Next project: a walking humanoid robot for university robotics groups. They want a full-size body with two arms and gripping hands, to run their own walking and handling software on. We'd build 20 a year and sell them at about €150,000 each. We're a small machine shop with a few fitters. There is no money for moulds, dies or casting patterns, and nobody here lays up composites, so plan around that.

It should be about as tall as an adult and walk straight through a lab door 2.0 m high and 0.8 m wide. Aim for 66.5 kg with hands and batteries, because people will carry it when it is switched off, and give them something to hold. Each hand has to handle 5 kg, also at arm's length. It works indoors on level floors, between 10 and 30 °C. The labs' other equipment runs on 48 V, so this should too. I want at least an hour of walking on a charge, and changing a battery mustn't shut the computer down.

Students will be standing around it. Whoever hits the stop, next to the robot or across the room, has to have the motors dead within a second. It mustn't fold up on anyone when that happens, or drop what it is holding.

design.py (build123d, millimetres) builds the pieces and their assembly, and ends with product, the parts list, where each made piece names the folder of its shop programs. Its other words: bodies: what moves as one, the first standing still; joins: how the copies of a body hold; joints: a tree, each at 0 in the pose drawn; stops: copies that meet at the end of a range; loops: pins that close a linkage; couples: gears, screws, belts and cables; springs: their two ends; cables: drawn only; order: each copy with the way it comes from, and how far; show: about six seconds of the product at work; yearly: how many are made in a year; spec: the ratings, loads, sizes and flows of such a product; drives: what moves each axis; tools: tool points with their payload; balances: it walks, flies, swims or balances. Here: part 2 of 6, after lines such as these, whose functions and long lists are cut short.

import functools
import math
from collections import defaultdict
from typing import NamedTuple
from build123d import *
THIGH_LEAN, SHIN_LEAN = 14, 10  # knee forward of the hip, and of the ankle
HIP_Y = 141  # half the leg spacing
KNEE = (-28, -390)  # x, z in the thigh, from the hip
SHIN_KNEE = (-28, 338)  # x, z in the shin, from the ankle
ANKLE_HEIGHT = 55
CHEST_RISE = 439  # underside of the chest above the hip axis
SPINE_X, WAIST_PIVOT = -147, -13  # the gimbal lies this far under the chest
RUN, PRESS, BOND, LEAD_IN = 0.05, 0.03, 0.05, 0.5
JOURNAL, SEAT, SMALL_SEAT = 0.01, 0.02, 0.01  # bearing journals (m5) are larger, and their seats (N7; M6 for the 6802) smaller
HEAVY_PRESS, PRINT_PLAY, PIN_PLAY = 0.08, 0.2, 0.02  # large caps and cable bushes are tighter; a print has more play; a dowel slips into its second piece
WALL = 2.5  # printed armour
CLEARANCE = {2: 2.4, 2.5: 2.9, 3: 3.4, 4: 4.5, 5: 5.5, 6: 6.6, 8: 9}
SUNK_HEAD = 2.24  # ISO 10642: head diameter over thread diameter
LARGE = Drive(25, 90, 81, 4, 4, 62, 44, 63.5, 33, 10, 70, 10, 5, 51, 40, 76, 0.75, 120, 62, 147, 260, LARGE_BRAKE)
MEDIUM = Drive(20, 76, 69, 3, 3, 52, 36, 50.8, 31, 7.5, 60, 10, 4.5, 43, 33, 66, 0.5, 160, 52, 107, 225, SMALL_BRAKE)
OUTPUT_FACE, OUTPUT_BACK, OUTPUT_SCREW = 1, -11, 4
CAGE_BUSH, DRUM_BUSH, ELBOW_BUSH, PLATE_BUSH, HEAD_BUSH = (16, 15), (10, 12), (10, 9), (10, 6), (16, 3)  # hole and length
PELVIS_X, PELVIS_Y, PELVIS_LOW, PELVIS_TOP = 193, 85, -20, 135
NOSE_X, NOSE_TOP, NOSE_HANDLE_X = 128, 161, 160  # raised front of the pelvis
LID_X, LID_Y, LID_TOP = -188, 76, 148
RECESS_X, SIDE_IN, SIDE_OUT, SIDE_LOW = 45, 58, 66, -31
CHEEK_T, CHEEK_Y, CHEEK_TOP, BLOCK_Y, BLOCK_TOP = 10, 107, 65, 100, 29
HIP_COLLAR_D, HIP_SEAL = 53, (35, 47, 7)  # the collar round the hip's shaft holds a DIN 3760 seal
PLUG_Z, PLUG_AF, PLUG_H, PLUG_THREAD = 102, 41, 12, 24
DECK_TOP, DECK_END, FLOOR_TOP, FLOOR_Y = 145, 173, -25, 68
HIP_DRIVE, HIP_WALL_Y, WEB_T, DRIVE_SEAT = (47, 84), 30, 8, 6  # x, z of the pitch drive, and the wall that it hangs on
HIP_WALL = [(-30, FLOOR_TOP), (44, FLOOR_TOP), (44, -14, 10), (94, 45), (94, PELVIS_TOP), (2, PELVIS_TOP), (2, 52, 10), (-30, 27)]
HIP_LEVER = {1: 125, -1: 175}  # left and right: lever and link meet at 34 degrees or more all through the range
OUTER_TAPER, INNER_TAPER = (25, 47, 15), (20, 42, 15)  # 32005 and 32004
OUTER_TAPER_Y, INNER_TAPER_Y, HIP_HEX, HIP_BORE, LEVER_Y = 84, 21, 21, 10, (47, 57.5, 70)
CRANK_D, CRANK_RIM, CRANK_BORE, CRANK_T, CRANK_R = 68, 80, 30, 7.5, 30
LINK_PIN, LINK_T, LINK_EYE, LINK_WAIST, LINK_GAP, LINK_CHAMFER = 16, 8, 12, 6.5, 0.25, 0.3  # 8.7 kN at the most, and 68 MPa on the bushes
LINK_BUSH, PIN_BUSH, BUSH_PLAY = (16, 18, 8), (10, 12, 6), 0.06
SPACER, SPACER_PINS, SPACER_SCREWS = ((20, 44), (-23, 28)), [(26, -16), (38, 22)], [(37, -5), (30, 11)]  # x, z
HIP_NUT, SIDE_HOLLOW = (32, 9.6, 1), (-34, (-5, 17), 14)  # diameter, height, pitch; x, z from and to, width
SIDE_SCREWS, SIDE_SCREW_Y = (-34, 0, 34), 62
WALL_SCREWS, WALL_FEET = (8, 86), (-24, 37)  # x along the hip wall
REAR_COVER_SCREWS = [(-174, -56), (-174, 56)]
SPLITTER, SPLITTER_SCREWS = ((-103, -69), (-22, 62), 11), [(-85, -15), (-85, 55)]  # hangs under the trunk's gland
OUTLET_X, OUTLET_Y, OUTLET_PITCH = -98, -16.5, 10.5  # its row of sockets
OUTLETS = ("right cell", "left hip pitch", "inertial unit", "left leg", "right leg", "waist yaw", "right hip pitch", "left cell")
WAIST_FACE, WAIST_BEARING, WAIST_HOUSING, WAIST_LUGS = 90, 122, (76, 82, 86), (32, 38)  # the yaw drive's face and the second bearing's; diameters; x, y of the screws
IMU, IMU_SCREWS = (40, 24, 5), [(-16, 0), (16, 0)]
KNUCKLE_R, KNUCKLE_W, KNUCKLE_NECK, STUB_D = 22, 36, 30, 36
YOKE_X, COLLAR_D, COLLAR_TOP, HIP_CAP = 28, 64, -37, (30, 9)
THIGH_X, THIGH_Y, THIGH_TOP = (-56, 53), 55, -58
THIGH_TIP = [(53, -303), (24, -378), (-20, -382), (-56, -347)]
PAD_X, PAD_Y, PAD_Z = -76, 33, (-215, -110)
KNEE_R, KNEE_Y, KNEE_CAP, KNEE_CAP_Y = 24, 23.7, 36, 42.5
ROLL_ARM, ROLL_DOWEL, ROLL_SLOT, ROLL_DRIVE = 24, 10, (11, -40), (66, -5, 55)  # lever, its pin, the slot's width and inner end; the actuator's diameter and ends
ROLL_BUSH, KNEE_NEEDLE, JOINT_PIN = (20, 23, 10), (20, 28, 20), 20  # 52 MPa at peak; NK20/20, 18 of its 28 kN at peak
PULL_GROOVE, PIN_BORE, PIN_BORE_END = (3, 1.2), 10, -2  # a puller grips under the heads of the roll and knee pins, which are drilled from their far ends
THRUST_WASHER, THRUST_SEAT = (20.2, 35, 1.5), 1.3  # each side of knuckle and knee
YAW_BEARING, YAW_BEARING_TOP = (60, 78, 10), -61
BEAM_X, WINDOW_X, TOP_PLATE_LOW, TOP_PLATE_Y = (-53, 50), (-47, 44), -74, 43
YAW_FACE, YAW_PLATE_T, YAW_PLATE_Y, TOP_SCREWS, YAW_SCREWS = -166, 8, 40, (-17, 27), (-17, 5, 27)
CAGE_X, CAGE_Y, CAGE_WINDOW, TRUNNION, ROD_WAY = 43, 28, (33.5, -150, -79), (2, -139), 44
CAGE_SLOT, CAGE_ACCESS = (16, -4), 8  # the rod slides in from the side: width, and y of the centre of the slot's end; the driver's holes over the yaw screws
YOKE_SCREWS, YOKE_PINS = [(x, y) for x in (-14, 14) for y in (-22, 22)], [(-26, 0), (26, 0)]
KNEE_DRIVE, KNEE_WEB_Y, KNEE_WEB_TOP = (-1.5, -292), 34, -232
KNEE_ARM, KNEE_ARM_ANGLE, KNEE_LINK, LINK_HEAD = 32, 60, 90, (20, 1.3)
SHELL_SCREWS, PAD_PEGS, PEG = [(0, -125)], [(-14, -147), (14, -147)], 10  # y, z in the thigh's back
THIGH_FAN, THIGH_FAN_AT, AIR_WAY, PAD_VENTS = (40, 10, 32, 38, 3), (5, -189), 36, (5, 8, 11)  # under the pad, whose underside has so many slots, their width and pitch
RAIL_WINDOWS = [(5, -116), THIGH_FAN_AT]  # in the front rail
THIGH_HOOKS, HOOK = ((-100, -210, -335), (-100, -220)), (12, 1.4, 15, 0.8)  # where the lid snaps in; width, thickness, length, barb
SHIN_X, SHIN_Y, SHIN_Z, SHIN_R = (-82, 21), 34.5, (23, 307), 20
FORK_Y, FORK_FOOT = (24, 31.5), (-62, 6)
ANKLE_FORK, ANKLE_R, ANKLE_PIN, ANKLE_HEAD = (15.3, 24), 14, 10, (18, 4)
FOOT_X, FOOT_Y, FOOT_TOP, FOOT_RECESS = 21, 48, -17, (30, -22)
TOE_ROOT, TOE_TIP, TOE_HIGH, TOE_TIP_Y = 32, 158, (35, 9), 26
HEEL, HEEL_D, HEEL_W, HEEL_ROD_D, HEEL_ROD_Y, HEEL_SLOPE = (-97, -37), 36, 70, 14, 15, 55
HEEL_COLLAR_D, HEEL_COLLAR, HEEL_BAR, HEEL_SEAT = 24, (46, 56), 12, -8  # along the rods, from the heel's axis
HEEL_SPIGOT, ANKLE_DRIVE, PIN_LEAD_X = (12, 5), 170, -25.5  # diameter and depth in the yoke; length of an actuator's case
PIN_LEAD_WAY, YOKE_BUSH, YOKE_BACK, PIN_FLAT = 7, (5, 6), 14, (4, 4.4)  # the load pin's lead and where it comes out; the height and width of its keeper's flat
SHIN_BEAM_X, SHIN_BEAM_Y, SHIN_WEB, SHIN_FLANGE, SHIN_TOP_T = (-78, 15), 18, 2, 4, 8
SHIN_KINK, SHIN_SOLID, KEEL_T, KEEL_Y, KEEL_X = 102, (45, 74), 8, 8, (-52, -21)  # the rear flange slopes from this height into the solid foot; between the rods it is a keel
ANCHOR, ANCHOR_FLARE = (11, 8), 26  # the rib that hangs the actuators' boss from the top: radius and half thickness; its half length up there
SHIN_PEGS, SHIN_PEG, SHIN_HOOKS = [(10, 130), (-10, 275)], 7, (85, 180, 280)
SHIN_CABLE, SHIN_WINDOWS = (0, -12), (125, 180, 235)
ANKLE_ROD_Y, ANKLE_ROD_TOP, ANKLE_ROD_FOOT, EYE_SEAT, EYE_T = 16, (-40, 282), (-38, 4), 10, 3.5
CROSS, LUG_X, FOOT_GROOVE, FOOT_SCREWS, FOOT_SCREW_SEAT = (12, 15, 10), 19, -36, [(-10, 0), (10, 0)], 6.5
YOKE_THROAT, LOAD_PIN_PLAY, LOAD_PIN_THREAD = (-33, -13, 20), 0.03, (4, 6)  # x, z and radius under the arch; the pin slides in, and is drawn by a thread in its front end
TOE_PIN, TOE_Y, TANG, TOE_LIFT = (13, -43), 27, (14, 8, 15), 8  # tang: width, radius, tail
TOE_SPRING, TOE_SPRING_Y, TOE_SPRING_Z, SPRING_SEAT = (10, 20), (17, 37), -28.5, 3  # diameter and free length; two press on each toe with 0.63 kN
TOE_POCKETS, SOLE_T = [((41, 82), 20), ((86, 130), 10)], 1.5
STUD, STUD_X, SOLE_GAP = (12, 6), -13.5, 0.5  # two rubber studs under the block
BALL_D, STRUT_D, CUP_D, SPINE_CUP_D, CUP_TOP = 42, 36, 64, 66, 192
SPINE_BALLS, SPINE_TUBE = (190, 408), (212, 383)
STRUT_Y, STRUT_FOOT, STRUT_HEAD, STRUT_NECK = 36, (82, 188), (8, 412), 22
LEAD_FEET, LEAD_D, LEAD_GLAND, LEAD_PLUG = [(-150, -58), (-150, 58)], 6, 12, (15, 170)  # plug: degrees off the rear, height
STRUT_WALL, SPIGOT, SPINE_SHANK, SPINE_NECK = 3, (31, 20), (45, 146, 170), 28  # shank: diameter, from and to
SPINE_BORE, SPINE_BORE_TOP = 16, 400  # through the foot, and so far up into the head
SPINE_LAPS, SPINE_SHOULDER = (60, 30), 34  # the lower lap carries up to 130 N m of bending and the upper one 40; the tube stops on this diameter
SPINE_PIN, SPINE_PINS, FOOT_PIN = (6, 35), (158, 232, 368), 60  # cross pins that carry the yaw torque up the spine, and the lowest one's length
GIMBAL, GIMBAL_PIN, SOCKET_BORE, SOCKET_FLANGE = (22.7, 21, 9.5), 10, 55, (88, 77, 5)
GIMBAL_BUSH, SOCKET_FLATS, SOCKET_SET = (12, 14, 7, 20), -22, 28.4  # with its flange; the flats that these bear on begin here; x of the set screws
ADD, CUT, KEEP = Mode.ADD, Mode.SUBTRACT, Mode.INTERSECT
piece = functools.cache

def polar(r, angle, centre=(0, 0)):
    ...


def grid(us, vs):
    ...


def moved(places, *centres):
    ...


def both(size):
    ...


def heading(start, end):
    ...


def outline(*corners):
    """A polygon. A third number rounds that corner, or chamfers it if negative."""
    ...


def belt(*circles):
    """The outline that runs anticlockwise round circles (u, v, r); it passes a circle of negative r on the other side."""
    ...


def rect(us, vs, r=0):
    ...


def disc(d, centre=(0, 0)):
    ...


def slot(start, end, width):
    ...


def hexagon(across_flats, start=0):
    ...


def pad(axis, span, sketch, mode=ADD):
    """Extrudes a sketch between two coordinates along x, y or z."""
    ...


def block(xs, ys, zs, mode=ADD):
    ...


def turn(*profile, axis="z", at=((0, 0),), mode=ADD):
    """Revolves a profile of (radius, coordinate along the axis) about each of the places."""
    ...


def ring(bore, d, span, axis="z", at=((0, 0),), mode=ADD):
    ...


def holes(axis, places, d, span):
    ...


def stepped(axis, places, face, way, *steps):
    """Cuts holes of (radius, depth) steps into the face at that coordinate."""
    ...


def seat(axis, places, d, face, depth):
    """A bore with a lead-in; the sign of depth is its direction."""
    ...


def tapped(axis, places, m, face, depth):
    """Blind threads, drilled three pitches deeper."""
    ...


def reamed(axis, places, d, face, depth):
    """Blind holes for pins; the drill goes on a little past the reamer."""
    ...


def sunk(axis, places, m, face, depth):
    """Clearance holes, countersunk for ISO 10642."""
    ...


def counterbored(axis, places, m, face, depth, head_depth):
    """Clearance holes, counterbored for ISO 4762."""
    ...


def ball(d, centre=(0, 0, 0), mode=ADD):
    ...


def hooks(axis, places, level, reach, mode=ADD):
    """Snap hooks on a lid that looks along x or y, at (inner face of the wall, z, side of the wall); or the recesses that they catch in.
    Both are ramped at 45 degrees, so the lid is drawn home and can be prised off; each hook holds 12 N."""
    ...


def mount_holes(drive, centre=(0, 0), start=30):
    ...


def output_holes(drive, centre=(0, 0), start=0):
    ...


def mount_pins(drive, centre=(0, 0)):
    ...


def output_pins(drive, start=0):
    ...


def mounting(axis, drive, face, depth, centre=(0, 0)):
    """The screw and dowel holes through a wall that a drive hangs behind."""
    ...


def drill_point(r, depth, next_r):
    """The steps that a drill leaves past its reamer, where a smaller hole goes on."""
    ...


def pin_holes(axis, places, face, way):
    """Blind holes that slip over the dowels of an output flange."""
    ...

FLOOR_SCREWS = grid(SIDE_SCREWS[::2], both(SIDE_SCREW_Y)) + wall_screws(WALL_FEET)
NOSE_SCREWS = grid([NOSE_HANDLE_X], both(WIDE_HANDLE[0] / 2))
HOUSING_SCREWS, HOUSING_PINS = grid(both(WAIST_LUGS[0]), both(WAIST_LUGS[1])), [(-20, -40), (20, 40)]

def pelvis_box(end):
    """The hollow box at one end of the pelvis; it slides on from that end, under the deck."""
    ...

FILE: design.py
@piece
def make_pelvis_front_cover():
    with BuildPart() as cover:
        pelvis_box(1)
        block((NOSE_X, PELVIS_X), both(PELVIS_Y), (PELVIS_TOP, NOSE_TOP))
        chamfer(cover.faces().sort_by(Axis.X)[-1].edges(), 1)
        block((NOSE_X + WALL, PELVIS_X - WALL), both(PELVIS_Y - WALL), (PELVIS_TOP - WALL, NOSE_TOP - WALL), CUT)
        block((0, NOSE_X + WALL), both(SIDE_OUT - 0.5), (PELVIS_TOP - WALL, PELVIS_TOP), CUT)
        block((NOSE_X, NOSE_X + WALL), both(LID_Y - WALL), (PELVIS_TOP, DECK_TOP + 0.3), CUT)
        ring(0, 16, (DECK_TOP, NOSE_TOP), at=NOSE_SCREWS)  # posts that lead the handle's pull to the deck
        holes("z", NOSE_SCREWS, CLEARANCE[5], (DECK_TOP, NOSE_TOP))
        holes("z", NOSE_SCREWS, 10, (PELVIS_LOW, PELVIS_LOW + WALL))  # for the driver, and air for the drives
    return cover.part


@piece
def make_pelvis_rear_cover():
    roof = (PELVIS_TOP - WALL, PELVIS_TOP)
    with BuildPart() as cover:
        pelvis_box(-1)
        chamfer(cover.faces().sort_by(Axis.X)[0].edges(), 1)
        block((LID_X + 0.5, 0), both(WAIST_LUGS[1] + 7.5), roof, CUT)
        block((LEAD_FEET[0][0] - LEAD_GLAND / 2, 0), both(SIDE_OUT - 0.5), roof, CUT)  # it slides off past the leads
        holes("z", REAR_COVER_SCREWS, CLEARANCE[4], roof)
        holes("z", REAR_COVER_SCREWS, 9, (PELVIS_LOW, PELVIS_LOW + WALL))  # for the driver, and air for the drives
    return cover.part


@piece
def make_pelvis_side():
    """The dark plate in the recess, with the hip's bearing block between two cheeks."""
    inner = RECESS_X - CHEEK_T
    with BuildPart() as side:
        block(both(RECESS_X), (SIDE_IN, CHEEK_Y), (SIDE_LOW, PELVIS_TOP))
        block(both(RECESS_X), (SIDE_OUT, CHEEK_Y), (CHEEK_TOP, PELVIS_TOP), CUT)
        block(both(inner), (BLOCK_Y, CHEEK_Y), (SIDE_LOW, CHEEK_TOP), CUT)
        pad("y", (SIDE_OUT, BLOCK_Y), outline((-inner, BLOCK_TOP, 6.5), (inner, BLOCK_TOP, 6.5), (inner, CHEEK_TOP), (-inner, CHEEK_TOP)), CUT)  # round corners
        block(both(RECESS_X), (SIDE_IN, FLOOR_Y + 0.2), (SIDE_LOW, FLOOR_TOP), CUT)  # rebate for the floor
        pad("y", (SIDE_IN, SIDE_OUT - 3), rect(both(inner), (BLOCK_TOP, PLUG_Z - 20), 9), CUT)
        pad("y", (SIDE_IN, BLOCK_Y - 4), slot(*grid(SIDE_HOLLOW[:1], SIDE_HOLLOW[1]), SIDE_HOLLOW[2]), CUT)
        reamed("y", SPACER_PINS, 6 - PRESS, SIDE_IN, 9)
        tapped("y", SPACER_SCREWS, 6, SIDE_IN, 14)
        ring(0, HIP_COLLAR_D, (BLOCK_Y, CHEEK_Y), "y")
        seat("y", [(0, 0)], OUTER_TAPER[1] - SEAT, CHEEK_Y, OUTER_TAPER_Y - CHEEK_Y)
        holes("y", [(0, 0)], OUTER_TAPER[1] - 6, (SIDE_IN, OUTER_TAPER_Y))
        holes("y", [(0, PLUG_Z)], PLUG_THREAD, (SIDE_IN, SIDE_OUT))
        tapped("z", grid(SIDE_SCREWS, [SIDE_SCREW_Y]), 4, PELVIS_TOP, -12)
        tapped("z", grid(SIDE_SCREWS[::2], [SIDE_SCREW_Y]), 4, FLOOR_TOP, 8)
    return side.part


@piece
def make_hip_seal():
    """Its back lies on z = 0; its lip presses on the hip's shaft."""
    bore, d, width = HIP_SEAL
    rim, lip = (d + SEAT) / 2, bore / 2 - 0.2
    with BuildPart() as seal:
        turn((lip + 0.5, 0), (rim, 0), (rim, width, -LEAD_IN), (rim - 1.5, width), (rim - 1.5, 1.5), (lip + 2, 1.5), (lip + 2, width - 1), (lip + 1, width - 1), (lip, width - 2.5))
    return seal.part


@piece
def make_hip_plug():
    """Closes the port through which the hip linkage is inspected; M24 x 1.5."""
    with BuildPart() as plug:
        pad("z", (0, PLUG_H), hexagon(PLUG_AF))
        turn((0, 0), (PLUG_AF * 0.6, 0), (PLUG_AF * 0.6, PLUG_H - 2.9), (PLUG_AF / 2 - 1, PLUG_H), (0, PLUG_H), mode=KEEP)
        turn((0, 0), (PLUG_THREAD / 2 - 1.2, 0), (PLUG_THREAD / 2 - 1.2, -2.5), (PLUG_THREAD / 2, -2.5), (PLUG_THREAD / 2, -10, -1), (0, -10))
    return plug.part


@piece
def make_pelvis_floor():
    with BuildPart() as floor:
        block(both(RECESS_X), both(FLOOR_Y), (SIDE_LOW, FLOOR_TOP))
        sunk("z", FLOOR_SCREWS, 4, SIDE_LOW, FLOOR_TOP - SIDE_LOW)
        holes("z", IMU_SCREWS, 3, (SIDE_LOW, FLOOR_TOP))
    return floor.part


def crank_seat(centre, face):
    """The holes in a web that a large drive hangs behind, and the recess for its crank's rim."""
    holes("y", [centre], CRANK_D + 1, (face, face + WEB_T))
    holes("y", [centre], LARGE.od + 2.5, (face + DRIVE_SEAT, face + WEB_T))
    mounting("y", LARGE, face + DRIVE_SEAT, -DRIVE_SEAT, centre)


@piece
def make_hip_spacer():
    """Two dowels through it keep the hip's bearing seats in line, and two screws make side and wall one block."""
    span = (HIP_WALL_Y + WEB_T, SIDE_IN)
    with BuildPart() as spacer:
        pad("y", span, rect(*SPACER, 5))
        holes("y", SPACER_PINS, 6 + PIN_PLAY, span)
        holes("y", SPACER_SCREWS, CLEARANCE[6], span)
    return spacer.part


@piece
def make_hip_wall():
    """Holds the pitch drive and the inner bearing of the hip shaft."""
    outer, middle = HIP_WALL_Y + WEB_T, HIP_WALL_Y + WEB_T / 2
    with BuildPart() as wall:
        pad("y", (HIP_WALL_Y, outer), outline(*HIP_WALL))
        ring(0, INNER_TAPER[1] + 7, (INNER_TAPER_Y, HIP_WALL_Y), "y")
        seat("y", [(0, 0)], INNER_TAPER[1] - SEAT, INNER_TAPER_Y, INNER_TAPER[2])
        holes("y", [(0, 0)], INNER_TAPER[1] - 5, (HIP_WALL_Y, outer))
        crank_seat(HIP_DRIVE, HIP_WALL_Y)
        holes("y", SPACER_PINS, 6 + PIN_PLAY, (HIP_WALL_Y, outer))
        holes("y", SPACER_SCREWS, CLEARANCE[6], (HIP_WALL_Y, outer))
        tapped("z", grid(WALL_SCREWS, [middle]), 4, PELVIS_TOP, -12)
        tapped("z", grid(WALL_FEET, [middle]), 4, FLOOR_TOP, 8)
    return wall.part


# ---------------------------------------------------------------- Cranks and links of hip and knee
HIP_LINK = math.hypot(*HIP_DRIVE)  # crank, link and lever make a parallelogram
LINK_LEVEL = OUTPUT_FACE + CRANK_T + LINK_GAP  # from the drive's face
LINK_PIN_EYE = KNEE_WEB_Y + LINK_LEVEL + LINK_T + 0.1 - KNEE_CAP_Y  # the free length of the knee link's pin


def journal(place, root, way):
    """A link's pin, in one piece with its crank or lever."""
    tip = root + way * (LINK_GAP + LINK_T)
    turn((0, root), (LINK_PIN / 2, root), (LINK_PIN / 2, tip, -LINK_CHAMFER), (0, tip), axis="y", at=[place])


@piece
def make_crank():
    rim = DRIVE_SEAT - OUTPUT_FACE + 0.3
    with BuildPart() as crank:
        turn((0, 0), (CRANK_D / 2, 0), (CRANK_D / 2, rim), (CRANK_RIM / 2, rim), (CRANK_RIM / 2, CRANK_T), (0, CRANK_T), axis="y")
        journal((CRANK_R, 0), CRANK_T, 1)
        sunk("y", output_holes(LARGE, start=30), OUTPUT_SCREW, CRANK_T, -CRANK_T)
        holes("y", output_pins(LARGE, -30), OUTPUT_SCREW + PIN_PLAY, (0, CRANK_T))
        holes("y", [(0, 0)], CRANK_BORE, (0, CRANK_T))
    return crank.part


def link(length):
    """Two eyes; the waist between them clears the hip's shaft."""
    waist = [(x, LINK_WAIST + 15, -15) for x in (length - 18, 18)]
    pad("y", (0, LINK_T), belt((0, 0, LINK_EYE), *[(x, -y, r) for x, y, r in reversed(waist)], (length, 0, LINK_EYE), *waist))
    holes("y", [(0, 0), (length, 0)], LINK_BUSH[1], (0, LINK_T))


@piece
def make_hip_link():
    """Crank and lever keep it between them."""
    with BuildPart() as rod:
        link(HIP_LINK)
    return rod.part


@piece
def make_knee_link():
    with BuildPart() as rod:
        link(KNEE_LINK)
    return rod.part


@piece
def make_link_pin():
    """Pressed through the shin's lever and fork; its head keeps the knee link on, and a puller screws into it."""
    tight, free, (head_d, head_t) = (LINK_PIN + PRESS) / 2, LINK_PIN / 2, LINK_HEAD
    eye, end = LINK_PIN_EYE, FORK_Y[0] + 0.2 - KNEE_CAP_Y
    with BuildPart() as pin:
        turn((0, end), (tight, end, -LEAD_IN), (tight, 0), (free, 0), (free, eye), (head_d / 2, eye), (head_d / 2, eye + head_t, -0.3), (0, eye + head_t))
        tapped("z", [(0, 0)], 6, eye + head_t, -9)
    return pin.part


def lever_corner(side):
    """The angle from the lever to a corner of the shaft's hexagon."""
    return 30 + 60 * round(HIP_LEVER[side] / 60) - HIP_LEVER[side]


def hip_lever(side):
    pin = (CRANK_R, 0)
    pad("y", LEVER_Y[:2], belt((0, 0, 17), (*pin, LINK_EYE)))
    ring(0, 34, LEVER_Y[1:], "y")
    journal(pin, LEVER_Y[0], -1)
    pad("y", LEVER_Y[::2], hexagon(HIP_HEX, lever_corner(side)), CUT)
    stepped("y", [(0, 0)], LEVER_Y[2], -1, (HIP_HEX / 2 + 1, 0), (HIP_HEX / 2 - 0.5, 1.5))


@piece
def make_left_hip_lever():
    with BuildPart() as lever:
        hip_lever(1)
    return lever.part


@piece
def make_right_hip_lever():
    with BuildPart() as lever:
        hip_lever(-1)
    return lever.part


# ---------------------------------------------------------------- Hip
def thrust_seats(axis, place, half):
    for side in both(1):
        holes(axis, [place], THRUST_WASHER[1] + 0.2, (side * half, side * (half - THRUST_SEAT)))


@piece
def make_hip_knuckle():
    """The head between the yoke's cheeks, and its hollow shaft, which points to -y."""
    outer, inner, nut = (OUTER_TAPER[0] + JOURNAL) / 2, (INNER_TAPER[0] + JOURNAL) / 2, INNER_TAPER_Y - 11
    shoulder, hex_from, hex_to = OUTER_TAPER_Y + OUTER_TAPER[2] - HIP_Y, LEVER_Y[0] - HIP_Y, LEVER_Y[2] - HIP_Y
    with BuildPart() as knuckle:
        turn((0, nut - HIP_Y), (inner, nut - HIP_Y, -1), (inner, hex_from), (outer, hex_from), (outer, shoulder), (HIP_SEAL[0] / 2, shoulder, -1), (HIP_SEAL[0] / 2, 0), (0, 0), axis="y")
        pad("y", (hex_from, hex_to), disc(2 * outer) - hexagon(HIP_HEX + PRESS, 30), CUT)
        pad("x", both(KNUCKLE_W / 2), belt((0, 0, KNUCKLE_R), (-KNUCKLE_NECK, STUB_D / 2 + 0.5, 0), (-KNUCKLE_NECK, -STUB_D / 2 - 0.5, 0)))  # square neck
        holes("y", [(0, 0)], HIP_BORE, (nut - HIP_Y, ROLL_SLOT[1] + 6))  # cable way
        pad("z", (-KNUCKLE_R, 10), slot((0, ROLL_SLOT[1] + ROLL_SLOT[0] / 2), (0, 0), ROLL_SLOT[0]), CUT)  # for the roll actuator's eye
        holes("x", [(0, 0)], ROLL_BUSH[1], both(KNUCKLE_W / 2))
        thrust_seats("x", (0, 0), KNUCKLE_W / 2)
        holes("x", [(-ROLL_ARM, 0)], ROLL_DOWEL - PRESS, both(KNUCKLE_W / 2))
    return knuckle.part


@piece
def make_hip_yoke():
    journal, spigot_end, cheek = (YAW_BEARING[0] + 2 * JOURNAL) / 2, YAW_BEARING_TOP - YAW_BEARING[2], KNUCKLE_W / 2 + 0.3
    cap_d, cap_t = HIP_CAP
    with BuildPart() as yoke:
        pad("x", both(YOKE_X), belt((0, 0, KNUCKLE_R), (-KNUCKLE_R, COLLAR_TOP, 0), (KNUCKLE_R, COLLAR_TOP, 0)))
        block(both(cheek), both(KNUCKLE_R), (COLLAR_TOP, KNUCKLE_R), CUT)
        ring(0, cap_d, (-YOKE_X - cap_t, -YOKE_X), "x")
        turn((0, COLLAR_TOP), (COLLAR_D / 2, COLLAR_TOP), (COLLAR_D / 2, YAW_BEARING_TOP), (journal, YAW_BEARING_TOP), (journal, spigot_end), (0, spigot_end))
        reamed("x", [(0, 0)], JOINT_PIN, YOKE_X, -2 * YOKE_X - 1)
        seat("x", [(0, 0)], JOINT_PIN, YOKE_X, -1)
        holes("x", [(-ROLL_ARM, 0)], ROLL_DOWEL + 2, both(YOKE_X))  # the lever's pin goes in and is driven out here
        pad("z", (spigot_end, COLLAR_TOP), slot((0, -20), (0, -4), 17), CUT)  # rod and cable pass here
        counterbored("z", YOKE_SCREWS, 4, COLLAR_TOP, spigot_end - COLLAR_TOP, 8)
        pin_holes("z", YOKE_PINS, spigot_end, 1)
        holes("z", [(0, 0)], ROD_WAY, (spigot_end, COLLAR_TOP - 8))
    return yoke.part


def joint_pin(cap_d, cap_t, cheek, length):
    """A pin that is pressed into the near cheek and runs in the joint's bearings; its head is the joint's cap."""
    tight, free, (width, depth) = (JOINT_PIN + PRESS) / 2, (JOINT_PIN - PIN_PLAY) / 2, PULL_GROOVE
    turn((0, cap_t), (cap_d / 2, cap_t, -1), (cap_d / 2, depth), (cap_d / 2 - width, depth, 0.5), (cap_d / 2 - width, 0), (tight, 0, 0.5), (tight, -cheek), (free, -cheek - 0.3), (free, -length, -1),
         (PIN_BORE / 2, -length), (PIN_BORE / 2, PIN_BORE_END - 0.18 * PIN_BORE), (0, PIN_BORE_END))


@piece
def make_roll_pin():
    with BuildPart() as pin:
        joint_pin(*HIP_CAP, YOKE_X - KNUCKLE_W / 2 - 0.7, 2 * YOKE_X)
    return pin.part


@piece
def make_roll_cage():
    """Hangs from the yoke, holds the roll actuator, and stands on the yaw drive's output."""
    top, foot = YAW_BEARING_TOP - YAW_BEARING[2], YAW_FACE + OUTPUT_FACE
    half, sill, lintel = CAGE_WINDOW
    with BuildPart() as cage:
        pad("z", (YAW_FACE + YAW_PLATE_T + 0.5, top - 4), disc(2 * CAGE_X) & rect(both(CAGE_X), both(CAGE_Y)))
        pad("z", (top - 4, top), disc(COLLAR_D + 1) & rect(both(CAGE_X), both(CAGE_Y)))
        ring(0, MEDIUM.output_d - 2, (foot, sill))
        pad("y", both(CAGE_Y), rect(both(half), (sill, lintel), 6.5), CUT)
        pad("z", (lintel, top), slot((0, -CAGE_Y), (0, CAGE_SLOT[1]), CAGE_SLOT[0]), CUT)
        holes("z", output_holes(MEDIUM, start=30), CAGE_ACCESS, (lintel, top))
        holes("z", YOKE_SCREWS, 4, (lintel, top))
        counterbored("z", output_holes(MEDIUM, start=30), OUTPUT_SCREW, sill, foot - sill, 6)
        pin_holes("z", output_pins(MEDIUM, 30), foot, 1)
        holes("z", YOKE_PINS, 4 - PRESS, (lintel, top))
        holes("z", [(0, 0)], CAGE_BUSH[0], (foot, sill))
        holes("x", [TRUNNION], ROLL_DOWEL - PRESS, both(CAGE_X))
    return cage.part

ROLL_REACH = math.dist(TRUNNION, (-ROLL_ARM, 0))


@piece
def make_roll_actuator_case():
    """Motor, brake, roller screw nut and driver, about the trunnions; the leg's bus passes through a duct in it."""
    d, low, top = ROLL_DRIVE
    with BuildPart() as case:
        turn((0, low), (d / 2, low, -8), (d / 2, top, -4), (0, top))
        pad("x", both(CAGE_WINDOW[0] - 0.2), belt((0, 0, ROLL_DOWEL / 2 + 1.5), (0, 10, 9)))
        holes("z", [(0, 0)], 12.2, (10, top))
        for side in both(1):
            holes("x", [(0, 0)], ROLL_DOWEL + BUSH_PLAY, (side * 20, side * CAGE_WINDOW[0]))
    return case.part


@piece
def make_roll_actuator_rod():
    with BuildPart() as rod:
        ring(0, 12, (25, ROLL_REACH - 34))
        pad("x", both(5), belt((0, ROLL_REACH, 9), (-3.5, ROLL_REACH - 34, 0), (3.5, ROLL_REACH - 34, 0)))
        holes("x", [(0, ROLL_REACH)], ROLL_DOWEL + BUSH_PLAY, both(5))
    return rod.part


# ---------------------------------------------------------------- Thigh
TOP_PLATE_SCREWS, YAW_PLATE_SCREWS = grid(TOP_SCREWS, [(THIGH_TOP - WALL + TOP_PLATE_LOW) / 2]), grid(YAW_SCREWS, [YAW_FACE + YAW_PLATE_T / 2])
THIGH_FAN_SCREWS = moved([(u, u) for u in both(THIGH_FAN[2] / 2)], THIGH_FAN_AT)


@piece
def make_thigh_beam():
    """Two rails that join round the knee drive and end in the knee's barrel."""
    top, span, web = THIGH_TOP - WALL - 0.5, (-KNEE_Y, KNEE_WEB_Y), (KNEE_WEB_Y, KNEE_WEB_Y + WEB_T)
    outside = BEAM_X[1] - BEAM_X[0]
    with BuildPart() as beam:
        pad("y", both(KNEE_Y), belt((*KNEE_DRIVE, outside / 2), (*KNEE, KNEE_R)))
        pad("y", span, belt((*KNEE_DRIVE, outside / 2), (BEAM_X[1], top, 0), (BEAM_X[0], top, 0)))
        pad("y", span, slot(KNEE_DRIVE, (KNEE_DRIVE[0], 0), WINDOW_X[1] - WINDOW_X[0]), CUT)
        pad("y", web, belt((*KNEE_DRIVE, outside / 2), (BEAM_X[1], KNEE_WEB_TOP, 0), (BEAM_X[0], KNEE_WEB_TOP, 0)))
        crank_seat(KNEE_DRIVE, KNEE_WEB_Y)
        thrust_seats("y", KNEE, KNEE_Y)
        for face in both(KNEE_Y - THRUST_SEAT):
            seat("y", [KNEE], KNEE_NEEDLE[1] - SEAT, face, -face)
        pad("y", both(KNEE_Y), belt((-36, -346, 9), (-27, -362, 9), (-4, -354, 9)), CUT)
        for face, way in zip(BEAM_X, (1, -1)):
            sunk("x", TOP_PLATE_SCREWS + YAW_PLATE_SCREWS, 4, face, way * 7)
        holes("x", SHELL_SCREWS, 4, (BEAM_X[0], WINDOW_X[0]))
        holes("x", PAD_PEGS, PEG + 2, (BEAM_X[0], WINDOW_X[0]))  # room for the barbs of the pad
        holes("x", [THIGH_FAN_AT], AIR_WAY, (BEAM_X[0], WINDOW_X[0]))
        holes("x", RAIL_WINDOWS, AIR_WAY, (WINDOW_X[1], BEAM_X[1]))
        holes("x", THIGH_FAN_SCREWS, THIGH_FAN[4], (BEAM_X[0], WINDOW_X[0]))
    return beam.part


def plate_threads(places):
    for face, way in zip(WINDOW_X, (1, -1)):
        tapped("x", places, 4, face, way * 8)


@piece
def make_thigh_top():
    """The blue top of the thigh; it holds the yaw bearing from above."""
    bore, depth = (YAW_BEARING[1] - SEAT) / 2, YAW_BEARING_TOP - TOP_PLATE_LOW
    with BuildPart() as plate:
        block(THIGH_X, both(THIGH_Y), (THIGH_TOP - WALL, THIGH_TOP))
        block(WINDOW_X, both(TOP_PLATE_Y), (TOP_PLATE_LOW, THIGH_TOP - WALL))
        stepped("z", [(0, 0)], TOP_PLATE_LOW, 1, (bore + LEAD_IN, 0), (bore, LEAD_IN), (bore, depth), (36, depth), (36, depth + 1))
        holes("z", [(0, 0)], COLLAR_D + 1, (YAW_BEARING_TOP, THIGH_TOP))
        plate_threads(TOP_PLATE_SCREWS)
    return plate.part


@piece
def make_yaw_plate():
    top = YAW_FACE + YAW_PLATE_T
    with BuildPart() as plate:
        block(WINDOW_X, both(YAW_PLATE_Y), (YAW_FACE, top))
        holes("z", [(0, 0)], MEDIUM.output_d + 1, (YAW_FACE, top))
        mounting("z", MEDIUM, top, -YAW_PLATE_T)
        plate_threads(YAW_PLATE_SCREWS)
    return plate.part


def thigh_outline(top):
    return outline((THIGH_X[0], top), (THIGH_X[1], top), *THIGH_TIP)


def pad_outline(inset):
    return rect(both(PAD_Y - inset), (PAD_Z[0] + inset, PAD_Z[1] - inset))


THIGH_HOOK_PLACES = [(x - side * WALL, z, side) for x, side, levels in zip(THIGH_X, (-1, 1), THIGH_HOOKS) for z in levels]


@piece
def make_thigh_shell():
    lid = THIGH_Y - WALL
    with BuildPart() as shell:
        pad("y", (-THIGH_Y, lid), thigh_outline(THIGH_TOP - WALL))
        chamfer(shell.faces().sort_by(Axis.Y)[0].edges().sort_by(Axis.Z)[:-1], 1)
        pad("y", both(lid), Face(thigh_outline(0).outer_wire().offset_2d(-WALL, Kind.INTERSECTION)), CUT)
        block((THIGH_X[0] + WALL, 17), (-KNEE_CAP_Y - 0.5, lid), (KNEE[1], -343), CUT)  # the knee comes out here
        ring(0, 14, (THIGH_X[0], BEAM_X[0]), "x", SHELL_SCREWS + PAD_PEGS)
        pad("x", (THIGH_X[0] - WALL, THIGH_X[0]), pad_outline(WALL + PRINT_PLAY) - pad_outline(2 * WALL))  # this rim takes a knock on the pad
        pad("x", (THIGH_X[0], BEAM_X[0]), Pos(THIGH_FAN_AT) * rect(both(THIGH_FAN[0] / 2), both(THIGH_FAN[0] / 2), 4))  # the fan's seat
        holes("x", [THIGH_FAN_AT], AIR_WAY, (THIGH_X[0], BEAM_X[0]))
        holes("x", THIGH_FAN_SCREWS, CLEARANCE[3], (THIGH_X[0], BEAM_X[0]))
        sunk("x", SHELL_SCREWS, 4, THIGH_X[0], BEAM_X[0] - THIGH_X[0])
        holes("x", PAD_PEGS, PEG, (THIGH_X[0], BEAM_X[0]))
        hooks("y", THIGH_HOOK_PLACES, lid, -1, CUT)
    return shell.part


@piece
def make_thigh_lid():
    with BuildPart() as lid:
        pad("y", (THIGH_Y - WALL, THIGH_Y), thigh_outline(THIGH_TOP - WALL))
        chamfer(lid.faces().sort_by(Axis.Y)[-1].edges().sort_by(Axis.Z)[:-1], 1)
        hooks("y", THIGH_HOOK_PLACES, THIGH_Y - WALL, -1)
    return lid.part


@piece
def make_thigh_pad():
    """Hides the fan and the shell's screws; two split pegs snap behind the shell's wall, and hold 80 N."""
    r, barb, root, catch = (PEG - PRINT_PLAY) / 2, PEG / 2 + 0.6, THIGH_X[0] - 14, BEAM_X[0]
    with BuildPart() as cushion:
        pad("x", (PAD_X, THIGH_X[0]), pad_outline(0))
        chamfer(cushion.faces().sort_by(Axis.X)[0].edges(), 1.5)
        pad("x", (PAD_X + 3, THIGH_X[0]), pad_outline(WALL), CUT)
        with Locations(((PAD_X + THIGH_X[0]) / 2, 0, PAD_Z[0])), GridLocations(0, PAD_VENTS[2], 1, PAD_VENTS[0]):  # the fan's inlet
            Box(13, PAD_VENTS[1], 2 * WALL, mode=CUT)
        ring(0, PEG + 4, (PAD_X + 3, root), "x", PAD_PEGS)
        turn((0, root), (r, root), (r, catch - 0.1), (barb, catch + 0.6), (barb, catch + 1), (r - 0.5, catch + 3.5), (0, catch + 3.5), axis="x", at=PAD_PEGS)
        for y, z in PAD_PEGS:
            pad("x", (root, catch + 4), rect((y - PEG, y + PEG), (z - 1, z + 1)), CUT)
            for side in both(1):
                pad("x", (root, catch + 4), rect((y + side * 3, y + side * PEG), (z - PEG, z + PEG)), CUT)
    return cushion.part


@piece
def make_knee_pin():
    with BuildPart() as pin:
        joint_pin(KNEE_CAP, KNEE_CAP_Y - FORK_Y[1], FORK_Y[1] - FORK_Y[0] - 0.4, 2 * FORK_Y[1] + 4)
    return pin.part


# ---------------------------------------------------------------- Shin
KNEE_EAR = polar(KNEE_ARM, KNEE_ARM_ANGLE, SHIN_KNEE)


def shin_outline(inset):
    (rear, front), y = SHIN_X, SHIN_Y - inset
    return outline((rear + inset, -y, 1), (front - inset, -y, SHIN_R - inset), (front - inset, y, SHIN_R - inset), (rear + inset, y, 1))


@piece
def make_shin_beam():
    """An I-beam with the knee's fork and lever above and the ankle's fork below; both flanges run into solid metal, so that they carry the yaw torque."""
    (rear, front), low, top = SHIN_BEAM_X, SHIN_Z[0] + WALL, SHIN_Z[1]
    under, root, (neck, solid), (eye_x, eye_z) = top - SHIN_TOP_T, 6.5, SHIN_SOLID, ANKLE_ROD_TOP
    slope = (SHIN_KINK - neck) / (-ANKLE_R - rear)
    kink = SHIN_KINK + KEEL_T * math.hypot(1, slope) - SHIN_FLANGE * slope
    back, face = rear + SHIN_FLANGE, front - SHIN_FLANGE
    pocket = outline((face, solid, 8.5), (face, under, 12), (eye_x + ANCHOR_FLARE, under, 8.5), (eye_x + ANCHOR[0], eye_z - ANCHOR[0] - 3, ANCHOR[0]), (back, eye_z - ANCHOR[0] - 3, 8.5),
                     (back, kink, 8.5), (back + (kink - solid) / slope, solid, 20))
    cheek = [(ANKLE_FORK[0], low, 4.2), (ANKLE_FORK[0], -10), (ANKLE_FORK[0] + 2, -16)]  # flares so that the foot can roll
    fork = belt((*SHIN_KNEE, KNEE_R), (FORK_FOOT[0] - 2, top + root, -root), (rear, top, 0), (rear, under, 0), (FORK_FOOT[1], under, 0), (FORK_FOOT[1], top, 0), (*KNEE_EAR, LINK_EYE))
    with BuildPart() as beam:
        pad("y", both(SHIN_BEAM_Y), outline((-ANKLE_R, low), (ANKLE_R, low), (ANKLE_R, neck), (front, 100), (front, under), (rear, under), (rear, SHIN_KINK, 20), (-ANKLE_R, neck, 12)))
        for side in both(1):
            pad("y", (side * SHIN_WEB, side * SHIN_BEAM_Y), pocket, CUT)
            pad("y", (side * ANCHOR[1], side * SHIN_BEAM_Y), rect((back, face), (eye_z - 40, under), 8.5), CUT)  # room for the upper eyes
            pad("y", (side * KEEL_Y, side * SHIN_BEAM_Y), rect(KEEL_X, (neck, SHIN_KINK)), CUT)  # and for the rods
        holes("y", grid([SHIN_KNEE[0]], SHIN_WINDOWS), 46, both(SHIN_WEB))
        ring(0, 14, both(EYE_SEAT), "y", [ANKLE_ROD_TOP])
        pad("y", both(FORK_Y[1]), fork)
        block((rear, front), both(SHIN_BEAM_Y), (under, top))
        pad("x", SHIN_X, outline((-FORK_Y[0], top, FORK_Y[0] - SHIN_BEAM_Y), (FORK_Y[0], top, FORK_Y[0] - SHIN_BEAM_Y), (FORK_Y[0], 2 * top), (-FORK_Y[0], 2 * top)), CUT)
        pad("y", (FORK_Y[1], KNEE_CAP_Y), belt((*SHIN_KNEE, KNEE_CAP / 2), (*KNEE_EAR, LINK_EYE)))
        pad("y", both(ANKLE_FORK[1]), belt((0, 0, ANKLE_R), (ANKLE_R, 45, 0), (-ANKLE_R, 45, 0)))
        pad("x", SHIN_X, outline(*cheek, *[(-y, *rest) for y, *rest in reversed(cheek)]), CUT)
        reamed("y", [SHIN_KNEE], JOINT_PIN, -FORK_Y[1], 2 * FORK_Y[1] + 5)
        seat("y", [SHIN_KNEE], JOINT_PIN, -FORK_Y[1], 1)
        seat("y", [KNEE_EAR], LINK_PIN, KNEE_CAP_Y, FORK_Y[0] - root - KNEE_CAP_Y)
        holes("y", [ANKLE_ROD_TOP], 6, both(EYE_SEAT))
        holes("y", [(0, 0)], PIN_BUSH[1], both(ANKLE_FORK[1]))
        holes("z", [SHIN_CABLE], PLATE_BUSH[0], (under - 9, top))
        holes("x", SHIN_PEGS, SHIN_PEG, (front - SHIN_FLANGE, front))
    return beam.part


SHIN_LID = SHIN_X[0] + WALL
SHIN_HOOK_PLACES = [(side * (SHIN_Y - WALL), z, side) for side in both(1) for z in SHIN_HOOKS]


@piece
def make_shin_shell():
    """Slides over the beam from the front, and hangs in it by two pegs."""
    (low, top), fork, front, peg = SHIN_Z, ANKLE_R + 0.3, SHIN_BEAM_X[1], (SHIN_PEG - PRINT_PLAY) / 2
    with BuildPart() as shell:
        pad("z", SHIN_Z, shin_outline(0))
        pad("z", (low + WALL, top - WALL), shin_outline(WALL), CUT)
        block((SHIN_X[0], SHIN_LID), both(SHIN_Y), SHIN_Z, CUT)
        block((SHIN_LID, FORK_FOOT[1] + 0.3), both(SHIN_Y - WALL), (low + WALL, top), CUT)
        block((0, front + 0.3), both(SHIN_BEAM_Y + 0.3), (top - WALL, top), CUT)
        block((SHIN_LID, -fork), both(SHIN_Y - WALL), (low, low + WALL), CUT)  # rods and heel pass here
        for side in both(1):
            block(both(fork), (side * 11, side * (ANKLE_FORK[1] + 0.3)), (low, low + WALL), CUT)
        turn((0, front - 3.5), (peg, front - 3.5, -LEAD_IN), (peg, front), (peg + 2, front), (peg + 2, SHIN_X[1] - 1), (0, SHIN_X[1] - 1), axis="x", at=SHIN_PEGS)
        hooks("x", SHIN_HOOK_PLACES, SHIN_LID, 1, CUT)
    return shell.part


@piece
def make_shin_lid():
    """The back of the shin; its seams lie on the corners."""
    (low, top), beam = SHIN_Z, SHIN_BEAM_X[0] - 0.1
    with BuildPart() as lid:
        pad("z", SHIN_Z, shin_outline(0) & rect((SHIN_X[0], SHIN_LID), both(SHIN_Y)))
        block((SHIN_LID, beam), both(SHIN_Y - WALL - PRINT_PLAY), (top - WALL, top))
        block((SHIN_LID, beam), both(3), (SHIN_WINDOWS[0], top))  # bears on the beam
        pad("y", both(SHIN_Y - 2 * WALL), outline((SHIN_X[0] + 0.8, low), (SHIN_LID, low), (SHIN_LID, low + 4)), CUT)  # clears the heel's arch
        hooks("x", SHIN_HOOK_PLACES, SHIN_LID, 1)
    return lid.part


ANKLE_EYE = polar(math.hypot(*ANKLE_ROD_TOP), heading((0, 0), ANKLE_ROD_TOP) - SHIN_LEAN)  # the upper eyes, seen from the foot
ANKLE_REACH = math.dist(ANKLE_EYE, ANKLE_ROD_FOOT)


def rod_eye(level):
    """The eye of a rod end, round its ball."""
    ring(0, 20, both(EYE_T / 2), "y", [(0, level)])
    ball(16.1, (0, 0, level), CUT)


@piece
def make_ankle_actuator_case():
    """Motor, brake, belt and ball screw side by side, hanging from the upper eye by a force sensor."""
    with BuildPart() as case:
        pad("z", (-ANKLE_DRIVE, -20), rect((-27, 27), both(12), 6))
        pad("y", both(EYE_T / 2), rect(both(5), (-20, -8.5)))
        rod_eye(0)
        holes("z", [(0, 0)], 10.1, (-ANKLE_DRIVE, -30))
    return case.part


@piece
def make_ankle_actuator_rod():
    with BuildPart() as rod:
        ring(0, 10, (16 - ANKLE_REACH, -80))
        pad("y", both(EYE_T / 2), rect(both(4), (8.5 - ANKLE_REACH, 16 - ANKLE_REACH)))
        rod_eye(-ANKLE_REACH)
    return rod.part


@piece
def make_rod_end_ball():
    with BuildPart() as eye:
        ball(16)
        ring(6.05, 20, both(ANKLE_ROD_Y - EYE_SEAT), mode=KEEP)
    return eye.part


# ---------------------------------------------------------------- Ankle and foot
@piece
def make_ankle_cross():
    x, y, z = CROSS
    with BuildPart() as cross:
        pad("y", both(y), rect(both(x), both(z), 3))
        holes("x", [(0, 0)], ANKLE_PIN + LOAD_PIN_PLAY, both(x))
        holes("z", [(0, 0)], 4, (0, z))
        for side in both(1):
            seat("y", [(0, 0)], ANKLE_PIN, side * y, -side * y)
    return cross.part


@piece
def make_ankle_pin():
    (head_d, head_t), shank, length = ANKLE_HEAD, (ANKLE_PIN + PRESS) / 2, ANKLE_FORK[1] - ANKLE_PIN / 2 - 0.4
    with BuildPart() as pin:
        turn((0, head_t), (head_d / 2, head_t, -1), (head_d / 2, 0), (shank, 0), (shank, -length, -LEAD_IN), (0, -length))
    return pin.part


def on_heel_rod(along, across=0):
    """x, z of a place on the line of the heel rods."""
    return polar(across, HEEL_SLOPE - 90, polar(along, HEEL_SLOPE, HEEL))


HEEL_ROD_PLACES = [Pos(HEEL[0], y, HEEL[1]) * Rot(0, 90 - HEEL_SLOPE, 0) for y in both(HEEL_ROD_Y)]


def heel_screw_hole():
    rim, r, top = SUNK_HEAD * 3, CLEARANCE[6] / 2, HEEL_COLLAR[1] + HEEL_BAR
    bore, floor = (HEEL_SPIGOT[0] + PIN_PLAY) / 2, HEEL_COLLAR[1] + HEEL_SPIGOT[1]
    with BuildPart() as hole:
        turn((0, HEEL_COLLAR[1]), (bore, HEEL_COLLAR[1]), (bore, floor), *drill_point(HEEL_SPIGOT[0] / 2 - 0.1, floor, r), (r, top - rim + r), (rim, top), (rim, top + 10), (0, top + 10))
    return hole.part


@piece
def make_foot_yoke():
    """Two lugs for the ankle's roll pin, and an arch that reaches back to the heel."""
    gap, lug, half, root, seat_r, deep = CROSS[0] + 0.3, 10, HEEL_COLLAR_D / 2, 4.2, PIN_BUSH[1] / 2, 2 * LUG_X + 2
    bar = [on_heel_rod(HEEL_COLLAR[1] + along, across) for along, across in ((HEEL_BAR, half), (HEEL_BAR, -half), (0, -half), (0, half))]
    with BuildPart() as yoke:
        pad("y", both(EYE_SEAT), outline((LUG_X, FOOT_GROOVE), (LUG_X, lug, 3), (gap, lug), (gap, -16, root), (-gap, -16, root), (-gap, lug), (-LUG_X, YOKE_BACK), (-36, YOKE_BACK, root), *bar[1:], YOKE_THROAT, (-FOOT_X - 2, FOOT_GROOVE)))
        pad("y", both(HEEL_ROD_Y + half), outline(*bar))
        for side in both(1):  # room for the heel's screws
            pad("y", (side * (EYE_SEAT - 3), side * EYE_SEAT), slot(*[on_heel_rod(HEEL_COLLAR[1] + HEEL_BAR + 5, across) for across in (-30, 6)], 10), CUT)
        stepped("x", [(0, 0)], LUG_X, -1, (seat_r, 0), (seat_r, deep), *drill_point(seat_r - 0.1, deep, PIN_LEAD_WAY / 2), (PIN_LEAD_WAY / 2, LUG_X - PIN_LEAD_X + 3))  # the load pin's lead comes out at its end
        holes("z", [(PIN_LEAD_X, 0)], YOKE_BUSH[0], (1, YOKE_BACK))
        holes("y", [ANKLE_ROD_FOOT], 6, both(EYE_SEAT))
        tapped("z", FOOT_SCREWS, 6, FOOT_GROOVE, 10)
        add([place * heel_screw_hole() for place in HEEL_ROD_PLACES], mode=CUT)
    return yoke.part


@piece
def make_heel_rod():
    """Its spigot reaches through the collar into the yoke."""
    bonded, r, spigot, top = HEEL_ROD_D / 2 - BOND, HEEL_ROD_D / 2, HEEL_SPIGOT[0] / 2, HEEL_COLLAR[1] + HEEL_SPIGOT[1] - 0.5
    with BuildPart() as rod:
        turn((0, HEEL_SEAT), (bonded, HEEL_SEAT, -1), (bonded, HEEL_D / 2 - 2), (r, HEEL_D / 2 - 1.7), (r, HEEL_COLLAR[0]), (spigot, HEEL_COLLAR[0]), (spigot, top, -LEAD_IN), (0, top))
        tapped("z", [(0, 0)], 6, top, -14.5)
    return rod.part


@piece
def make_heel_collar():
    """Gives the rod a wide shoulder: at the screw's 8 kN the joint stays shut up to 30 N m, and a heel strike brings 13."""
    with BuildPart() as collar:
        turn((HEEL_SPIGOT[0] / 2, 0), (HEEL_COLLAR_D / 2, 0, -LEAD_IN), (HEEL_COLLAR_D / 2, HEEL_COLLAR[1] - HEEL_COLLAR[0]), (HEEL_SPIGOT[0] / 2, HEEL_COLLAR[1] - HEEL_COLLAR[0]))
    return collar.part


@piece
def make_load_pin():
    """The ankle's roll pin; it measures what the ankle carries, and the actuators' rods measure its moments. Its lead leaves at the far end."""
    with BuildPart() as pin:
        turn((0, 0), (ANKLE_PIN / 2, 0, -0.3), (ANKLE_PIN / 2, 2 * LUG_X, -1), (0, 2 * LUG_X))
        block(both(ANKLE_PIN), (-ANKLE_PIN, -PIN_FLAT[0]), (LUG_X - PIN_FLAT[1] / 2, LUG_X + PIN_FLAT[1] / 2), CUT)  # a set screw keeps and clocks it here
        holes("z", [(0, 0)], LOAD_PIN_THREAD[0], (0, LOAD_PIN_THREAD[1]))
    return pin.part


@piece
def make_heel():
    """Grips the floor and takes the knock of each step. Its axis is y; the rods come in along z."""
    with BuildPart() as heel:  # its rubber is cast polyurethane rod of 95 Shore A
        turn((0, -HEEL_W / 2), (HEEL_D / 2, -HEEL_W / 2, -1.5), (HEEL_D / 2, HEEL_W / 2, -1.5), (0, HEEL_W / 2), axis="y")
        holes("z", grid([0], both(HEEL_ROD_Y)), HEEL_ROD_D, (HEEL_SEAT, HEEL_D))
    return heel.part


@piece
def make_foot_block():
    sole, (width, radius, tail) = SOLE_GAP - ANKLE_HEIGHT, TANG
    with BuildPart() as foot:
        block(both(FOOT_X), both(FOOT_Y), (sole, FOOT_TOP))
        block(both(FOOT_X), both(FOOT_RECESS[0]), (FOOT_RECESS[1], FOOT_TOP), CUT)
        block(both(FOOT_X), both(EYE_SEAT + RUN), (FOOT_GROOVE, FOOT_TOP), CUT)
        counterbored("z", FOOT_SCREWS, 6, sole, FOOT_GROOVE - sole, FOOT_SCREW_SEAT)
        for y in both(TOE_Y):
            pad("z", (sole, TOE_PIN[1] + radius), rect((TOE_PIN[0] - tail - 4, 2 * FOOT_X), (y - width / 2 - 0.2, y + width / 2 + 0.2), 3.2), CUT)
            reamed("y", [TOE_PIN], 8 - PRESS, math.copysign(FOOT_Y, y), math.copysign(33.5, -y))
            holes("x", [(math.copysign(u, y), TOE_SPRING_Z) for u in TOE_SPRING_Y], TOE_SPRING[0] + 0.2, (FOOT_X - SPRING_SEAT, FOOT_X))
            holes("z", [(STUD_X, y)], STUD[0] + 0.2, (sole, STUD[1] - ANKLE_HEIGHT))
    return foot.part


def toe_outline():
    return outline((TOE_ROOT, 1), (TOE_TIP, TOE_TIP_Y), (TOE_TIP, FOOT_Y), (TOE_ROOT, FOOT_Y))


@piece
def make_toe_sole():
    with BuildPart() as sole:
        pad("z", both(SOLE_T / 2), Face(toe_outline().outer_wire().offset_2d(-1, Kind.INTERSECTION)))
    return sole.part


@piece
def make_left_toe():
    """The tang's tail stops the toe when it is flat, and the slope before the pin when it is lifted."""
    sole, (width, radius, tail) = SOLE_T - ANKLE_HEIGHT, TANG
    stop = TOE_PIN[1] + radius
    knee = (TOE_PIN[0] + radius * math.tan(math.radians(TOE_LIFT / 2)), stop)
    slope_end = (TOE_ROOT, stop - (TOE_ROOT - knee[0]) * math.tan(math.radians(TOE_LIFT)))
    with BuildPart() as toe:
        pad("y", (0, FOOT_Y), outline((TOE_ROOT, sole), (TOE_TIP, sole), (TOE_TIP, TOE_HIGH[1] - ANKLE_HEIGHT), (TOE_ROOT, TOE_HIGH[0] - ANKLE_HEIGHT)))
        pad("z", (sole, 0), toe_outline(), KEEP)
        pad("y", (TOE_Y - width / 2, TOE_Y + width / 2), outline((TOE_ROOT, sole), (TOE_ROOT + 2, sole), (TOE_ROOT + 2, stop + 5), (TOE_ROOT, stop + 5), (*slope_end, 3.2), (*knee, radius), (TOE_PIN[0] - tail, stop), (TOE_PIN[0] - tail, stop - 7), (TOE_PIN[0] - 3, stop - 16), (FOOT_X, sole + 0.5)))
        for xs, depth in TOE_POCKETS:
            inner = [5 + (x - TOE_ROOT) * (TOE_TIP_Y - 1) / (TOE_TIP - TOE_ROOT) for x in xs]
            pad("z", (sole, sole + depth), outline((xs[0], inner[0], 5.5), (xs[1], inner[1], 5.5), (xs[1], FOOT_Y - 4, 5.5), (xs[0], FOOT_Y - 4, 5.5)), CUT)
        holes("y", [TOE_PIN], 8 + RUN, (0, FOOT_Y))
        holes("x", grid(TOE_SPRING_Y, [TOE_SPRING_Z]), TOE_SPRING[0] + 0.2, (TOE_ROOT, TOE_ROOT + SPRING_SEAT))
    return toe.part


@piece
def make_right_toe():
    with BuildPart() as toe:
        add(mirror(make_left_toe(), Plane.XZ, mode=Mode.PRIVATE))
    return toe.part


def outlet(name):
    return OUTLET_X, OUTLET_Y + OUTLET_PITCH * OUTLETS.index(name)


@piece
def make_bus_splitter():
    """The trunk cable comes in from above; eight keyed sockets look down."""
    xs, ys, height = SPLITTER
    low = PELVIS_TOP - height
    with BuildPart() as splitter:
        pad("z", (low, PELVIS_TOP), rect(xs, ys, 3))
        holes("z", SPLITTER_SCREWS, 3, (PELVIS_TOP - 8, PELVIS_TOP))
        for x, y in map(outlet, OUTLETS):
            pad("z", (low, low + 6), outline((x - 3.5, y - 4, -1.5), (x + 8, y - 4), (x + 8, y + 4), (x - 3.5, y + 4)), CUT)
    return splitter.part


@piece
def make_inertial_unit():
    length, width, height = IMU
    with BuildPart() as unit:
        pad("z", (0, 2), rect(both(length / 2), both(width / 2), 3))
        pad("z", (2, height), rect(both(11), both(width / 2), 2))
        holes("z", IMU_SCREWS, CLEARANCE[3], (0, height))
    return unit.part


# ---------------------------------------------------------------- Waist
STRUT_LENGTH = math.dist(STRUT_FOOT, STRUT_HEAD)
GIMBAL_Z = CHEST_RISE + WAIST_PIVOT


def spine_pin_holes(levels):
    holes("y", grid([0], levels), SPINE_PIN[0], both(SPINE_CUP_D / 2))


@piece
def make_waist_housing():
    """Holds the yaw drive, and 37 mm above its output a second bearing: the struts' thrust tilts the spine with up to 290 N m, 7.8 kN on that bearing."""
    (bore, tube, boss), floor, seat_d = WAIST_HOUSING, WAIST_FACE + DRIVE_SEAT, YAW_BEARING[1] - SEAT
    x, y, roof = WAIST_LUGS[0], WAIST_LUGS[1] + 1, PELVIS_TOP - WALL - 0.3
    with BuildPart() as housing:
        ring(0, tube, (WAIST_FACE, WAIST_BEARING))
        pad("z", (WAIST_BEARING, roof), belt((x, y, 6), (-x, y, 6), (0, 0, boss / 2), (-x, -y, 6), (x, -y, 6), (0, 0, boss / 2)))
        pad("z", (roof, PELVIS_TOP), rect(both(x + 6), both(y + 6), 6))
        seat("z", [(0, 0)], seat_d, PELVIS_TOP, WAIST_BEARING - PELVIS_TOP)
        holes("z", [(0, 0)], bore, (floor, WAIST_BEARING))
        holes("z", [(0, 0)], MEDIUM.output_d + 1, (WAIST_FACE, floor))
        holes("z", mount_holes(MEDIUM), CLEARANCE[MEDIUM.mount_screw], (WAIST_FACE, floor))
        holes("z", mount_pins(MEDIUM), MEDIUM.mount_screw + PIN_PLAY, (WAIST_FACE, floor))
        holes("z", HOUSING_SCREWS, 5, (WAIST_BEARING, PELVIS_TOP))
        reamed("z", HOUSING_PINS, 4 - PRESS, PELVIS_TOP, -6.5)
    return housing.part


SPINE_FLOOR = WAIST_FACE + OUTPUT_FACE + 12


@piece
def make_spine_cup():
    """Reaches down through the deck and the second bearing to the yaw drive."""
    foot, (shank, stop, _), stem, r = WAIST_FACE + OUTPUT_FACE, SPINE_SHANK, MEDIUM.output_d / 2 - 1, SPINE_CUP_D / 2
    bearing, shoulder = (YAW_BEARING[0] + 2 * JOURNAL) / 2, WAIST_BEARING + YAW_BEARING[2] + 0.3
    with BuildPart() as cup:
        turn((6, foot), (stem, foot, -LEAD_IN), (stem, SPINE_FLOOR), (bearing - 1, WAIST_BEARING - 2), (bearing, WAIST_BEARING), (bearing, shoulder), (r - 1, shoulder), (r - 1, DECK_TOP + 0.3), (r, DECK_TOP + 0.3),
             (r, CUP_TOP, -2), (shank / 2, CUP_TOP, -LEAD_IN), (shank / 2, stop), (shank / 2 - 0.5, stop), (shank / 2 - 0.5, SPINE_FLOOR), (6, SPINE_FLOOR))
        holes("z", output_holes(MEDIUM), CLEARANCE[OUTPUT_SCREW], (foot, SPINE_FLOOR))
        pin_holes("z", output_pins(MEDIUM), foot, 1)
        spine_pin_holes(SPINE_PINS[:1])
    return cup.part

@piece
def make_spine_foot():
    (d, low, top), spigot, stop, end = SPINE_SHANK, SPIGOT[0] / 2, SPINE_TUBE[0], SPINE_TUBE[0] + SPINE_LAPS[0] - 1
    shank, neck, shoulder = (d + PRESS) / 2, SPINE_NECK / 2, SPINE_SHOULDER / 2
    with BuildPart() as foot:
        turn((0, low), (shank, low, -0.3), (shank, top, -LEAD_IN), (neck, top, 3.5), (neck, SPINE_BALLS[0]), (shoulder, SPINE_BALLS[0]), (shoulder, stop), (spigot, stop), (spigot, end, -1), (0, end))
        ball(BALL_D, (0, 0, SPINE_BALLS[0]))
        holes("z", [(0, 0)], SPINE_BORE, (low, end))
        spine_pin_holes(SPINE_PINS[:2])
    return foot.part


@piece
def make_spine_head():
    spigot, stop, end, top = SPIGOT[0] / 2, SPINE_TUBE[1], SPINE_TUBE[1] - SPINE_LAPS[1] + 1, SPINE_BALLS[1] + 2
    with BuildPart() as head:
        ball(BALL_D, (0, 0, SPINE_BALLS[1]))
        ring(0, 2 * BALL_D, (top, top + BALL_D), mode=CUT)
        turn((0, end), (spigot, end, -1), (spigot, stop), (SPINE_SHOULDER / 2, stop), (SPINE_SHOULDER / 2, top), (11, top), (11, GIMBAL_Z + 9, -1), (0, GIMBAL_Z + 9))
        holes("z", [(0, 0)], SPINE_BORE, (end, SPINE_BORE_TOP))
        holes("y", [(0, GIMBAL_Z)], GIMBAL_PIN - PRESS, both(11))
        spine_pin_holes(SPINE_PINS[2:])
    return head.part


def waist_tube(length, laps):
    """Bored at both ends, for spigots that are bonded in."""
    bore, seat_r, (low, top) = STRUT_D / 2 - STRUT_WALL, (SPIGOT[0] + BOND) / 2, laps
    turn((seat_r, 0), (STRUT_D / 2, 0, -0.5), (STRUT_D / 2, length, -0.5), (seat_r, length), (seat_r, length - top), (bore, length - top), (bore, low), (seat_r, low))


@piece
def make_spine_tube():
    with BuildPart() as tube:
        waist_tube(SPINE_TUBE[1] - SPINE_TUBE[0], SPINE_LAPS)
        spine_pin_holes([z - SPINE_TUBE[0] for z in SPINE_PINS[1:]])
    return tube.part


@piece
def make_strut_tube():
    """The ball studs are bonded in with retaining compound: 28 kN at each end, against the ram's 3 kN."""
    with BuildPart() as tube:
        waist_tube(STRUT_LENGTH - 2 * STRUT_NECK, (SPIGOT[1], SPIGOT[1]))
    return tube.part


@piece
def make_gimbal():
    x, y, z = GIMBAL
    with BuildPart() as gimbal:
        pad("z", both(z), outline((x, -10), (x, 10), (12, y), (-12, y), (-x, 10), (-x, -10), (-12, -y), (12, -y)))
        pad("z", both(z), rect(both(15.5), both(11.1), 4.2), CUT)
        holes("y", [(0, 0)], PIN_BUSH[1], both(y))
        holes("x", [(0, 0)], GIMBAL_BUSH[1], both(x))
    return gimbal.part


@piece
def make_flanged_bush():
    """Its flange lies on z = 0."""
    bore, d, length, flange = GIMBAL_BUSH
    with BuildPart() as bush:
        ring(bore + BUSH_PLAY, d + PRESS, (1 - length, 0))
        ring(bore + BUSH_PLAY, flange, (0, 1))
    return bush.part
